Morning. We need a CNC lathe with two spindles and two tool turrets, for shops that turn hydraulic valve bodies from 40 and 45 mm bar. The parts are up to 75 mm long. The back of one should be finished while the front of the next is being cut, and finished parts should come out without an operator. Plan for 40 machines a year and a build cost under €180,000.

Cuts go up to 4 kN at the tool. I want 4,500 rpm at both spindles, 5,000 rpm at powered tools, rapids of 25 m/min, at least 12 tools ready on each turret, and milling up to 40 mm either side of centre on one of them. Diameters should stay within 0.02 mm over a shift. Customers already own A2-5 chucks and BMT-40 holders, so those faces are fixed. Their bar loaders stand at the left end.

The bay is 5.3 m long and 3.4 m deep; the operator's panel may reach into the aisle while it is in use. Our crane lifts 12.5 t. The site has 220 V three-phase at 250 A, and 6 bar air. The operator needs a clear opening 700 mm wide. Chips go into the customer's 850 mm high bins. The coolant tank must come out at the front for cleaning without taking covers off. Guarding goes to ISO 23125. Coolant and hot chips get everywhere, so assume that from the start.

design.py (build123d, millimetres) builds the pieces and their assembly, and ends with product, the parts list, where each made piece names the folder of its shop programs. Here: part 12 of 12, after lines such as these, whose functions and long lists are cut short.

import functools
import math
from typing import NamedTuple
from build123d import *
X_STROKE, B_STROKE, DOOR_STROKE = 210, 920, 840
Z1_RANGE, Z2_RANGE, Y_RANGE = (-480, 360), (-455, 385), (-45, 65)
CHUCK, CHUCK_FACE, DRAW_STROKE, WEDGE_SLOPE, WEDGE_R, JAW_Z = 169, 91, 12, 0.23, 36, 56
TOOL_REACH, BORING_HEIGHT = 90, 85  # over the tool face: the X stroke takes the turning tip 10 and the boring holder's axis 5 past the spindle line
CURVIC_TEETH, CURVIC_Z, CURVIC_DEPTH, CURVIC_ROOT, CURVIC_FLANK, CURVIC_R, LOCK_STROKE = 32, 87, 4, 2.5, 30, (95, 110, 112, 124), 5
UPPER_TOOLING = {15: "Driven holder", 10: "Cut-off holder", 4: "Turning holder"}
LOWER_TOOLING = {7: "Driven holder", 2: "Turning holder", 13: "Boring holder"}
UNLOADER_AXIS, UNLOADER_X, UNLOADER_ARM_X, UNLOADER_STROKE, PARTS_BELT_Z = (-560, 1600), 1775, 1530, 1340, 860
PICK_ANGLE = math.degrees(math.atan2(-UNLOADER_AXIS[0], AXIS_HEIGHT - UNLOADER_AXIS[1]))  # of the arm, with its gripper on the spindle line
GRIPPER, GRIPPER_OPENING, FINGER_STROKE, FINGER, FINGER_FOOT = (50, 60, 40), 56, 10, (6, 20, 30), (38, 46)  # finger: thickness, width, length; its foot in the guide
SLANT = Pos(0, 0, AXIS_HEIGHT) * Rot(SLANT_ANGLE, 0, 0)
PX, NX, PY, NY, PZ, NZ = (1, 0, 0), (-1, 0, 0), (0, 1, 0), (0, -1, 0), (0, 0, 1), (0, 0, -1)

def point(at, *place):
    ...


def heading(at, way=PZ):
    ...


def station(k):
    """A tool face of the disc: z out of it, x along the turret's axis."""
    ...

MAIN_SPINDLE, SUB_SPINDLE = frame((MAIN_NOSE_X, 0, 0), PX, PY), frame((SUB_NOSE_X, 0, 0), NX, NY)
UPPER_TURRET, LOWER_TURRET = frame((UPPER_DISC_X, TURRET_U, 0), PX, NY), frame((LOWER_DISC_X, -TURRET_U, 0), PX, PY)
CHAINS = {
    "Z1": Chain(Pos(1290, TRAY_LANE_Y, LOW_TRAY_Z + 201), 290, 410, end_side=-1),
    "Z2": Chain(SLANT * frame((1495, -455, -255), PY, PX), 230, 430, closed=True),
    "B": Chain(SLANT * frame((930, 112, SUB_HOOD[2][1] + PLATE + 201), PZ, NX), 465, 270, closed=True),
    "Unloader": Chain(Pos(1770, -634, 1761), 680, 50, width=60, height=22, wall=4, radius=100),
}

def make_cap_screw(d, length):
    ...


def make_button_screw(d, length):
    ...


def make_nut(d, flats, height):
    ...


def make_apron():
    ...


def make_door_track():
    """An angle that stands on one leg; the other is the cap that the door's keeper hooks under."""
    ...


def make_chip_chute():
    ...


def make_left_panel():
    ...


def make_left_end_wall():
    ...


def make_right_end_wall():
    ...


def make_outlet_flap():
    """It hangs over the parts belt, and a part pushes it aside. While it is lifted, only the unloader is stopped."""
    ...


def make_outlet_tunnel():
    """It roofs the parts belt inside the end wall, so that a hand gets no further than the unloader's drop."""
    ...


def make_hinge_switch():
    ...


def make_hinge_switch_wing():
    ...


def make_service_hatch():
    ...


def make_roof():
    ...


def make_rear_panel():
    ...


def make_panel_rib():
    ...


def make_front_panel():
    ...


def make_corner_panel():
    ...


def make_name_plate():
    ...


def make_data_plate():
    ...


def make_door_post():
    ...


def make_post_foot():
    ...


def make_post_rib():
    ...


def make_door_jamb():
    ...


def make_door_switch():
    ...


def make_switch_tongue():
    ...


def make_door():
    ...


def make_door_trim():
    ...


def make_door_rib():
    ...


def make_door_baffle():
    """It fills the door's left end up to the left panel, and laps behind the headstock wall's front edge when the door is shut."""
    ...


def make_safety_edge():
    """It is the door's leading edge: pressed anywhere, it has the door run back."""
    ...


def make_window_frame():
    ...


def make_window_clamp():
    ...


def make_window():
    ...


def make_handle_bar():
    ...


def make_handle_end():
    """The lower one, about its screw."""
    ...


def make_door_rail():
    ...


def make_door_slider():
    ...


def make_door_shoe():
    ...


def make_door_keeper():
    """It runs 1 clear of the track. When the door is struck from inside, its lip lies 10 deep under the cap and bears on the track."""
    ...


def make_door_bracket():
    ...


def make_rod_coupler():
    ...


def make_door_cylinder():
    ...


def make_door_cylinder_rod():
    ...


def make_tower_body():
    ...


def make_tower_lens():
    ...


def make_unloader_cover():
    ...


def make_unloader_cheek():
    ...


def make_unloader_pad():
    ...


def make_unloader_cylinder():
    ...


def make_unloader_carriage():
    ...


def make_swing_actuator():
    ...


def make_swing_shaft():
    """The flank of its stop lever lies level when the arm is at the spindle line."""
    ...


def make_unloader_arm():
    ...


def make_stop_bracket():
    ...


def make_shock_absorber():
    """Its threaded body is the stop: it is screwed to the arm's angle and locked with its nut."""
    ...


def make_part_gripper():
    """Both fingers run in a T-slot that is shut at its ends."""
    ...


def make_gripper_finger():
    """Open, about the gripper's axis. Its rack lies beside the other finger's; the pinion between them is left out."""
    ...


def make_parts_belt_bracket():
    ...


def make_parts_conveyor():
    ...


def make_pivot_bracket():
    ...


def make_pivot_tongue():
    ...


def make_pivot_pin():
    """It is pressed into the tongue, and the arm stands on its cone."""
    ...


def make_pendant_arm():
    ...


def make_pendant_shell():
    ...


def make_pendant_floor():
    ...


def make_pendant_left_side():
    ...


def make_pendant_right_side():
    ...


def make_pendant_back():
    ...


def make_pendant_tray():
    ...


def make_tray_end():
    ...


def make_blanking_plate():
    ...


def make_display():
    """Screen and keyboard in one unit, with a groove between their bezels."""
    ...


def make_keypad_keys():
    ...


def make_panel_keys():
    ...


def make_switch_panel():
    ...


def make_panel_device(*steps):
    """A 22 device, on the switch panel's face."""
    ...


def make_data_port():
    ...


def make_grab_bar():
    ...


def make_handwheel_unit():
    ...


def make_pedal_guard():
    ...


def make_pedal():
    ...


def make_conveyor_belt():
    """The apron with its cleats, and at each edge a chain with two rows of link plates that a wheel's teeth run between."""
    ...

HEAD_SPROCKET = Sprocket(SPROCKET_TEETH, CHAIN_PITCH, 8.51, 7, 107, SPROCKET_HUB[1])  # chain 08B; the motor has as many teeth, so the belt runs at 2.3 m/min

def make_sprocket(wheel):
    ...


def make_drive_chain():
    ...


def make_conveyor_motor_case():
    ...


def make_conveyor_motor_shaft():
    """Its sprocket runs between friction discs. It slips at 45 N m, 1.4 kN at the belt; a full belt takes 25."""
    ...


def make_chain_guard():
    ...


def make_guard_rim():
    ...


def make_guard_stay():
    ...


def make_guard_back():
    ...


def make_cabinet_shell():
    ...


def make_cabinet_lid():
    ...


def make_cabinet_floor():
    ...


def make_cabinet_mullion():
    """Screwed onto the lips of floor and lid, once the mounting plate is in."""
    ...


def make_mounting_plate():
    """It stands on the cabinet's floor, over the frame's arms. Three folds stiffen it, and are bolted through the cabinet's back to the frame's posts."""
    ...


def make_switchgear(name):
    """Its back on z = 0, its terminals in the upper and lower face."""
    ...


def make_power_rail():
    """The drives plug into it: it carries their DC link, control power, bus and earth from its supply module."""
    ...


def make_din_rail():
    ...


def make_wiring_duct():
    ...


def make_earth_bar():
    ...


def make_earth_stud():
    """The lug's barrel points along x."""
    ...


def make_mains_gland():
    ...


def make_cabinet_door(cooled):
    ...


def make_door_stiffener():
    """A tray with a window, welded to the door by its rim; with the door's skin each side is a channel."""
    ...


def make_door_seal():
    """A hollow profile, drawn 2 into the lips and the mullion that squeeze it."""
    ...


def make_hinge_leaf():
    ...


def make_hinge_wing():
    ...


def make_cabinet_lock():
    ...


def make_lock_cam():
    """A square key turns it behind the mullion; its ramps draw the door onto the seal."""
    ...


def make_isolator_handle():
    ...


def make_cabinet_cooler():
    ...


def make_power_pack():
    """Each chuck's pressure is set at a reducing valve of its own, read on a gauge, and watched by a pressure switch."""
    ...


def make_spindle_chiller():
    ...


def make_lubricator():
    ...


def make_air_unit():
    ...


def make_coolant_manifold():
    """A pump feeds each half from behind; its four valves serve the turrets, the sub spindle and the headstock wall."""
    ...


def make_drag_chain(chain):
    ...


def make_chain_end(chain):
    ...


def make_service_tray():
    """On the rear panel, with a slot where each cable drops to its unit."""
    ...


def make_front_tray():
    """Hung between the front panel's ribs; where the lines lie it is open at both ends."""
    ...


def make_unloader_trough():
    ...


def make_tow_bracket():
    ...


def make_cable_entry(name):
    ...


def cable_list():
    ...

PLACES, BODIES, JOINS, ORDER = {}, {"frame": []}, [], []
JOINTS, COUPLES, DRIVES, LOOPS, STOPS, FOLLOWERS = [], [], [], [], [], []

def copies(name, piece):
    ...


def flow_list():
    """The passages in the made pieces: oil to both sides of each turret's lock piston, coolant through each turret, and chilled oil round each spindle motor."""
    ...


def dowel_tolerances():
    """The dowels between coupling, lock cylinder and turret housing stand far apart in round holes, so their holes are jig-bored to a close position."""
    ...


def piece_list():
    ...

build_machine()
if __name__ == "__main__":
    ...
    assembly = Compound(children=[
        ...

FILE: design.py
        *copies("Conveyor belt", make_conveyor_belt()),  # Conveyor belt
        *copies("Conveyor motor case", make_conveyor_motor_case()),  # Conveyor motor case
        *copies("Conveyor motor shaft", make_conveyor_motor_shaft()),  # Conveyor motor shaft
        *copies("Head sprocket", make_sprocket(HEAD_SPROCKET)),  # Head sprocket
        *copies("Drive chain", make_drive_chain()),  # Drive chain
        *copies("Chain guard", make_chain_guard()),  # Chain guard
        *copies("Guard rim", make_guard_rim()),  # Guard rim
        *copies("Guard stay", make_guard_stay()),  # Guard stay
        *copies("Guard back", make_guard_back()),  # Guard back
        *copies("Apron", make_apron()),  # Apron
        *copies("Door track", make_door_track()),  # Door track
        *copies("Chip chute", make_chip_chute()),  # Chip chute
        *copies("Left panel", make_left_panel()),  # Left panel
        *copies("Door rail", make_door_rail()),  # Door rail
        *copies("Door slider", make_door_slider()),  # Door slider
        *copies("Door", make_door()),  # Door
        *copies("Door rib", make_door_rib()),  # Door rib
        *copies("Door baffle", make_door_baffle()),  # Door baffle
        *copies("Door bracket", make_door_bracket()),  # Door bracket
        *copies("Window frame", make_window_frame()),  # Window frame
        *copies("Door trim", make_door_trim()),  # Door trim
        *copies("Window", make_window()),  # Window
        *copies("Window clamp", make_window_clamp()),  # Window clamp
        *copies("Handle bar", make_handle_bar()),  # Handle bar
        *copies("Handle end", make_handle_end()),  # Handle end
        *copies("Switch tongue", make_switch_tongue()),  # Switch tongue
        *copies("Safety edge", make_safety_edge()),  # Safety edge
        *copies("Door shoe", make_door_shoe()),  # Door shoe
        *copies("Door keeper", make_door_keeper()),  # Door keeper
        *copies("Rod coupler", make_rod_coupler()),  # Rod coupler
        *copies("Door cylinder", make_door_cylinder()),  # Door cylinder
        *copies("Door cylinder rod", make_door_cylinder_rod()),  # Door cylinder rod
        *copies("Roof", make_roof()),  # Roof
        *copies("Front panel", make_front_panel()),  # Front panel
        *copies("Panel rib", make_panel_rib()),  # Panel rib
        *copies("Front tray", make_front_tray()),  # Front tray
        *copies("Unloader pad", make_unloader_pad()),  # Unloader pad
        *copies("Unloader cheek", make_unloader_cheek()),  # Unloader cheek
        *copies("Unloader cover", make_unloader_cover()),  # Unloader cover
        *copies("Post rib", make_post_rib()),  # Post rib
        *copies("Pivot bracket", make_pivot_bracket()),  # Pivot bracket
        *copies("Door post", make_door_post()),  # Door post
        *copies("Post foot", make_post_foot()),  # Post foot
        *copies("Pivot tongue", make_pivot_tongue()),  # Pivot tongue
        *copies("Door switch", make_door_switch()),  # Door switch
        *copies("Door jamb", make_door_jamb()),  # Door jamb
        *copies("Corner panel", make_corner_panel()),  # Corner panel
        *copies("Unloader trough", make_unloader_trough()),  # Unloader trough
        *copies("Parts belt bracket", make_parts_belt_bracket()),  # Parts belt bracket
        *copies("Parts conveyor", make_parts_conveyor()),  # Parts conveyor
        *copies("Unloader cylinder", make_unloader_cylinder()),  # Unloader cylinder
        *copies("Unloader carriage", make_unloader_carriage()),  # Unloader carriage
        *copies("Swing actuator", make_swing_actuator()),  # Swing actuator
        *copies("Swing shaft", make_swing_shaft()),  # Swing shaft
        *copies("Tow bracket", make_tow_bracket()),  # Tow bracket
        *copies("Unloader arm", make_unloader_arm()),  # Unloader arm
        *copies("Shock absorber", make_shock_absorber()),  # Shock absorber
        *copies("Stop bracket", make_stop_bracket()),  # Stop bracket
        *copies("Part gripper", make_part_gripper()),  # Part gripper
        *copies("Gripper finger", make_gripper_finger()),  # Gripper finger
        *copies("Unloader drag chain", make_drag_chain(CHAINS["Unloader"])),  # Unloader drag chain
        *copies("Narrow chain end", make_chain_end(CHAINS["Unloader"])),  # Narrow chain end
        *copies("Left end wall", make_left_end_wall()),  # Left end wall
        *copies("Service hatch", make_service_hatch()),  # Service hatch
        *copies("Right end wall", make_right_end_wall()),  # Right end wall
        *copies("Outlet flap", make_outlet_flap()),  # Outlet flap
        *copies("Outlet tunnel", make_outlet_tunnel()),  # Outlet tunnel
        *copies("Hinge switch", make_hinge_switch()),  # Hinge switch
        *copies("Hinge switch wing", make_hinge_switch_wing()),  # Hinge switch wing
        *copies("Name plate", make_name_plate()),  # Name plate
        *copies("Data plate", make_data_plate()),  # Data plate
        *copies("Tower body", make_tower_body()),  # Tower body
        *copies("Green lens", make_tower_lens()),  # Green lens
        *copies("Amber lens", make_tower_lens()),  # Amber lens
        *copies("Red lens", make_tower_lens()),  # Red lens
        *copies("Pendant shell", make_pendant_shell()),  # Pendant shell
        *copies("Pendant floor", make_pendant_floor()),  # Pendant floor
        *copies("Pendant tray", make_pendant_tray()),  # Pendant tray
        *copies("Tray end", make_tray_end()),  # Tray end
        *copies("Pendant left side", make_pendant_left_side()),  # Pendant left side
        *copies("Pendant right side", make_pendant_right_side()),  # Pendant right side
        *copies("Grab bar", make_grab_bar()),  # Grab bar
        *copies("Handwheel unit", make_handwheel_unit()),  # Handwheel unit
        *copies("Data port", make_data_port()),  # Data port
        *copies("Panel nut", make_nut(22, 27, 5)),  # Panel nut
        *copies("Pendant arm", make_pendant_arm()),  # Pendant arm
        *copies("Pendant back", make_pendant_back()),  # Pendant back
        *copies("Pivot pin", make_pivot_pin()),  # Pivot pin
        *copies("Display", make_display()),  # Display
        *copies("Keypad keys", make_keypad_keys()),  # Keypad keys
        *copies("Blanking plate", make_blanking_plate()),  # Blanking plate
        *copies("Switch panel", make_switch_panel()),  # Switch panel
        *copies("Panel keys", make_panel_keys()),  # Panel keys
        *copies("Emergency stop", make_panel_device((30, 14), (20, 26), (42, 40))),  # Emergency stop
        *copies("Feed hold button", make_panel_device((40, 12), (32, 19))),  # Feed hold button
        *copies("Cycle start button", make_panel_device((40, 12), (32, 19))),  # Cycle start button
        *copies("Pedal guard", make_pedal_guard()),  # Pedal guard
        *copies("Pedal", make_pedal()),  # Pedal
        *copies("Rear panel", make_rear_panel()),  # Rear panel
        *copies("Service tray", make_service_tray()),  # Service tray
        *copies("Pipe entry", make_cable_entry("Pipe entry")),  # Pipe entry
        *copies("Power pack", make_power_pack()),  # Power pack
        *copies("Spindle chiller", make_spindle_chiller()),  # Spindle chiller
        *copies("Lubricator", make_lubricator()),  # Lubricator
        *copies("Air unit", make_air_unit()),  # Air unit
        *copies("Coolant manifold", make_coolant_manifold()),  # Coolant manifold
        *copies("Cabinet shell", make_cabinet_shell()),  # Cabinet shell
        *copies("Cabinet floor", make_cabinet_floor()),  # Cabinet floor
        *copies("Cabinet lid", make_cabinet_lid()),  # Cabinet lid
        *copies("Mounting plate", make_mounting_plate()),  # Mounting plate
        *copies("Back cable entry", make_cable_entry("Back cable entry")),  # Back cable entry
        *copies("Side cable entry", make_cable_entry("Side cable entry")),  # Side cable entry
        *copies("Floor cable entry", make_cable_entry("Floor cable entry")),  # Floor cable entry
        *copies("Mains gland", make_mains_gland()),  # Mains gland
        *copies("Power rail", make_power_rail()),  # Power rail
        *copies("Earth bar", make_earth_bar()),  # Earth bar
        *copies("DIN rail", make_din_rail()),  # DIN rail
        *copies("Wiring duct", make_wiring_duct()),  # Wiring duct
        *copies("Main breaker", make_switchgear("Main breaker")),  # Main breaker
        *copies("Line reactor", make_switchgear("Line reactor")),  # Line reactor
        *copies("Contactor", make_switchgear("Contactor")),  # Contactor
        *copies("Controller", make_switchgear("Controller")),  # Controller
        *copies("Terminal rail", make_switchgear("Terminal rail")),  # Terminal rail
        *copies("Spindle drive", make_switchgear("Spindle drive")),  # Spindle drive
        *copies("Servo drive", make_switchgear("Servo drive")),  # Servo drive
        *copies("Control supply", make_switchgear("Control supply")),  # Control supply
        *copies("Safety relay", make_switchgear("Safety relay")),  # Safety relay
        *copies("Branch breakers", make_switchgear("Branch breakers")),  # Branch breakers
        *copies("Starter bank", make_switchgear("Starter bank")),  # Starter bank
        *copies("Cabinet mullion", make_cabinet_mullion()),  # Cabinet mullion
        *copies("Cooler door", make_cabinet_door(cooled=True)),  # Cooler door
        *copies("Earth stud", make_earth_stud()),  # Earth stud
        *copies("Door seal", make_door_seal()),  # Door seal
        *copies("Cabinet lock", make_cabinet_lock()),  # Cabinet lock
        *copies("Lock cam", make_lock_cam()),  # Lock cam
        *copies("Cabinet cooler", make_cabinet_cooler()),  # Cabinet cooler
        *copies("Hinge leaf", make_hinge_leaf()),  # Hinge leaf
        *copies("Hinge wing", make_hinge_wing()),  # Hinge wing
        *copies("Isolator door", make_cabinet_door(cooled=False)),  # Isolator door
        *copies("Door stiffener", make_door_stiffener()),  # Door stiffener
        *copies("Isolator handle", make_isolator_handle()),  # Isolator handle
        *copies("Button screw M5x10", make_button_screw(5, 10)),  # Button screw M5x10
        *copies("Button screw M6x12", make_button_screw(6, 12)),  # Button screw M6x12
        *copies("Cap screw M6x20", make_cap_screw(6, 20)),  # Cap screw M6x20
        *copies("Cap screw M6x45", make_cap_screw(6, 45)),  # Cap screw M6x45
        *copies("Cap screw M8x16", make_cap_screw(8, 16)),  # Cap screw M8x16
        *copies("Cap screw M8x30", make_cap_screw(8, 30)),  # Cap screw M8x30
        *copies("Cap screw M8x100", make_cap_screw(8, 100)),  # Cap screw M8x100
        *copies("Cap screw M10x40", make_cap_screw(10, 40)),  # Cap screw M10x40
        *copies("Cap screw M10x85", make_cap_screw(10, 85)),  # Cap screw M10x85
        *copies("Cap screw M12x40", make_cap_screw(12, 40)),  # Cap screw M12x40
        *copies("Cap screw M16x55", make_cap_screw(16, 55)),  # Cap screw M16x55
    ])

    upper_tip, lower_tip = (point(SLANT * at * station(next(k for k, name in tooling.items() if name == "Turning holder")), -68, -1, TOOL_REACH - 1)
                            for at, tooling in ((UPPER_TURRET, UPPER_TOOLING), (LOWER_TURRET, LOWER_TOOLING)))
    product = {
        "name": "Twin-spindle twin-turret CNC lathe",
        "yearly": 40,
        "pieces": piece_list(),
        "bodies": BODIES,
        "joins": JOINS,
        "joints": JOINTS,
        "stops": STOPS,
        "loops": LOOPS,
        "couples": COUPLES,
        "drives": DRIVES,
        "followers": FOLLOWERS,
        "tolerances": dowel_tolerances(),
        # a turret carries 16 holders of 2.5 kg, the heaviest 5 kg; a chuck 60 kg of work
        "tools": [*[{"on": f"Turning holder-{k}", "at": tip, "payload_kg": 5} for k, tip in enumerate((upper_tip, lower_tip), 1)],
                  *[{"on": f"{which} tool disc-1", "at": point(SLANT * at), "payload_kg": 40} for which, at in (("Upper", UPPER_TURRET), ("Lower", LOWER_TURRET))],
                  *[{"on": f"Chuck body-{k}", "at": point(SLANT * at, 0, 0, CHUCK_FACE), "payload_kg": 60} for k, at in enumerate((MAIN_SPINDLE, SUB_SPINDLE), 1)]],
        "fills": [{"in": "Tank floor-1", "of": "water-mixed coolant", "litres": 380}],
        # Supplies: mains 3 x 220 V, 197 A, 3 x 70 mm2 and earth, through gland, main breaker, contactor and reactor; DC link 300 V, 180 A, from the supply module
        # along the power rail; 24 V, 20 A, from the control supply behind the branch breakers. Bed, enclosure frame, cabinet, drives, terminals and both cabinet doors are bonded to the earth bar.
        # Spindle motors (2 x 60 A) and their encoders: spindle drives, 4 x 10 mm2. Tool motors (2 x 25 A) and their encoders: a servo drive each, 4 x 4 mm2.
        # Six feed servos (10 to 18 A) and two index servos (8 A) with their encoders: servo drives, 4 x 2.5 mm2, with a pair of 0.75 mm2 for the 24 V brakes of X1, X2 and Y.
        # Coolant pumps (2 x 3.5 A), conveyor (1.2 A), power pack (6 A), chiller (6 A) and lubricator (0.2 A): starter bank, behind its own line contactor;
        # cabinet cooler (0.6 A): branch breakers; 4 x 1.5 mm2. The lines to the tank part at plugs and quick couplings.
        # Stop buttons at the control station and on the chip conveyor, door switch and the outlet flap's hinge switch: safety relay; 6 x 0.5 mm2 each.
        # A stop button takes the drives' torque off, drops both contactors, and takes the 24 V from the swing valve and the air valves, so the dump valve vents; the chucks hold on their check valves.
        # The open door takes off the drives' torque and the 24 V of the swing and unloader valves and of the conveyor's and pumps' starters; the lifted flap only that of the swing and unloader valves.
        # The door's safety edge: safety relay, which reverses the door's valve; 2 x 0.34 mm2, in a rolling loop of radius 43.
        # Pedals, handwheel, panel, lock switches, chuck switches and cylinder sensors: controller inputs, 24 V, 0.34 mm2.
        # Display, oil, air and coolant valves, lamp, tower, parts conveyor and the leak oil pump (1.3 A, through the sub chuck's switch cable): controller outputs, 24 V, 0.5 mm2.
        # Oil, 40 bar, 20 l/min: power pack to spindle brakes, turret locks and the unloader's swing. Chilled oil, 3 bar: chiller to both headstocks.
        # Chuck oil, 5 to 21 bar (5 to 22 kN): a reducing valve for each chuck; its pressure switch, a controller input in the oil valves' cable, stops that spindle when the grip falls.
        # Leak oil, up to 3 l/min from each union: the main spindle's falls to the power pack, the sub spindle's to the leak oil pump; bore 16.
        # Way oil, 15 bar: lubricator to six distributors. Air, 6 bar: air unit to unloader and gripper; 1.2 bar to the door. Coolant, 5 bar: pumps and manifold to turrets and nozzles.
        "cables": cable_list(),
        "order": ORDER,

        "show": [
            {"move": {"main chuck": -5, "sub chuck": 5, "upper turret lock": LOCK_STROKE, "lower turret lock": LOCK_STROKE}, "seconds": 0.2},
            {"move": {"upper turret": 22.5, "lower turret": -45}, "seconds": 0.4},
            {"move": {"upper turret lock": 0, "lower turret lock": 0, "z1 axis": -380, "z2 axis": -255, "x2 axis": -175, "main spindle": 360}, "seconds": 0.7},
            {"move": {"z2 axis": -355, "main spindle": 1080, "conveyor motor": 72}, "seconds": 0.9, "steady": True},
            {"move": {"x2 axis": 0, "z2 axis": 0, "x1 axis": -170, "y axis": Y_RANGE[0]}, "seconds": 0.6},
            {"move": {"y axis": Y_RANGE[1], "upper tool drive": 720}, "seconds": 0.6, "steady": True},
            {"move": {"x1 axis": 0, "y axis": 0, "z1 axis": 200}, "seconds": 0.6},
            {"move": {"b axis": -820, "main spindle": 1440, "sub spindle": -360}, "seconds": 0.7},
            {"move": {"sub chuck": -5, "main chuck": 5}, "seconds": 0.2},
            {"move": {"b axis": 0, "unloader": -UNLOADER_STROKE}, "seconds": 0.7},
            {"move": {"unloader arm": math.floor(PICK_ANGLE)}, "seconds": 0.4},
            {"move": {"gripper": FINGER_STROKE, "sub chuck": 5}, "seconds": 0.2},
            {"move": {"unloader arm": 0, "door": DOOR_STROKE}, "seconds": 0.5},
        ],
        "spec": {"grams": 11_000_000, "size": [4700, None, None], "volts": 220, "watts": 60_000,
                 "mates": [["Spindle-1", "A2-5 nose"], ["Spindle-2", "A2-5 nose"]],
                 "flows": flow_list(),
                 "work": [{"drive": axis, "by": "motor", "out": axis, "travel": travel, "newtons": newtons, "rated": next(d["rated"] for d in DRIVES if d["joint"] == axis)}
                          for axis, travel, newtons in (("z1 axis", 840, 4000), ("z2 axis", 840, 4000), ("b axis", 920, 4000), ("x1 axis", 210, 2000), ("x2 axis", 210, 2000), ("y axis", 110, 1500))],
                 "loads": [{"on": f"{which} tool disc-1", "newtons": 4000, "way": heading(SLANT, way), "at": tip} for which, way, tip in (("Upper", NZ, upper_tip), ("Lower", PZ, lower_tip))]},
    }
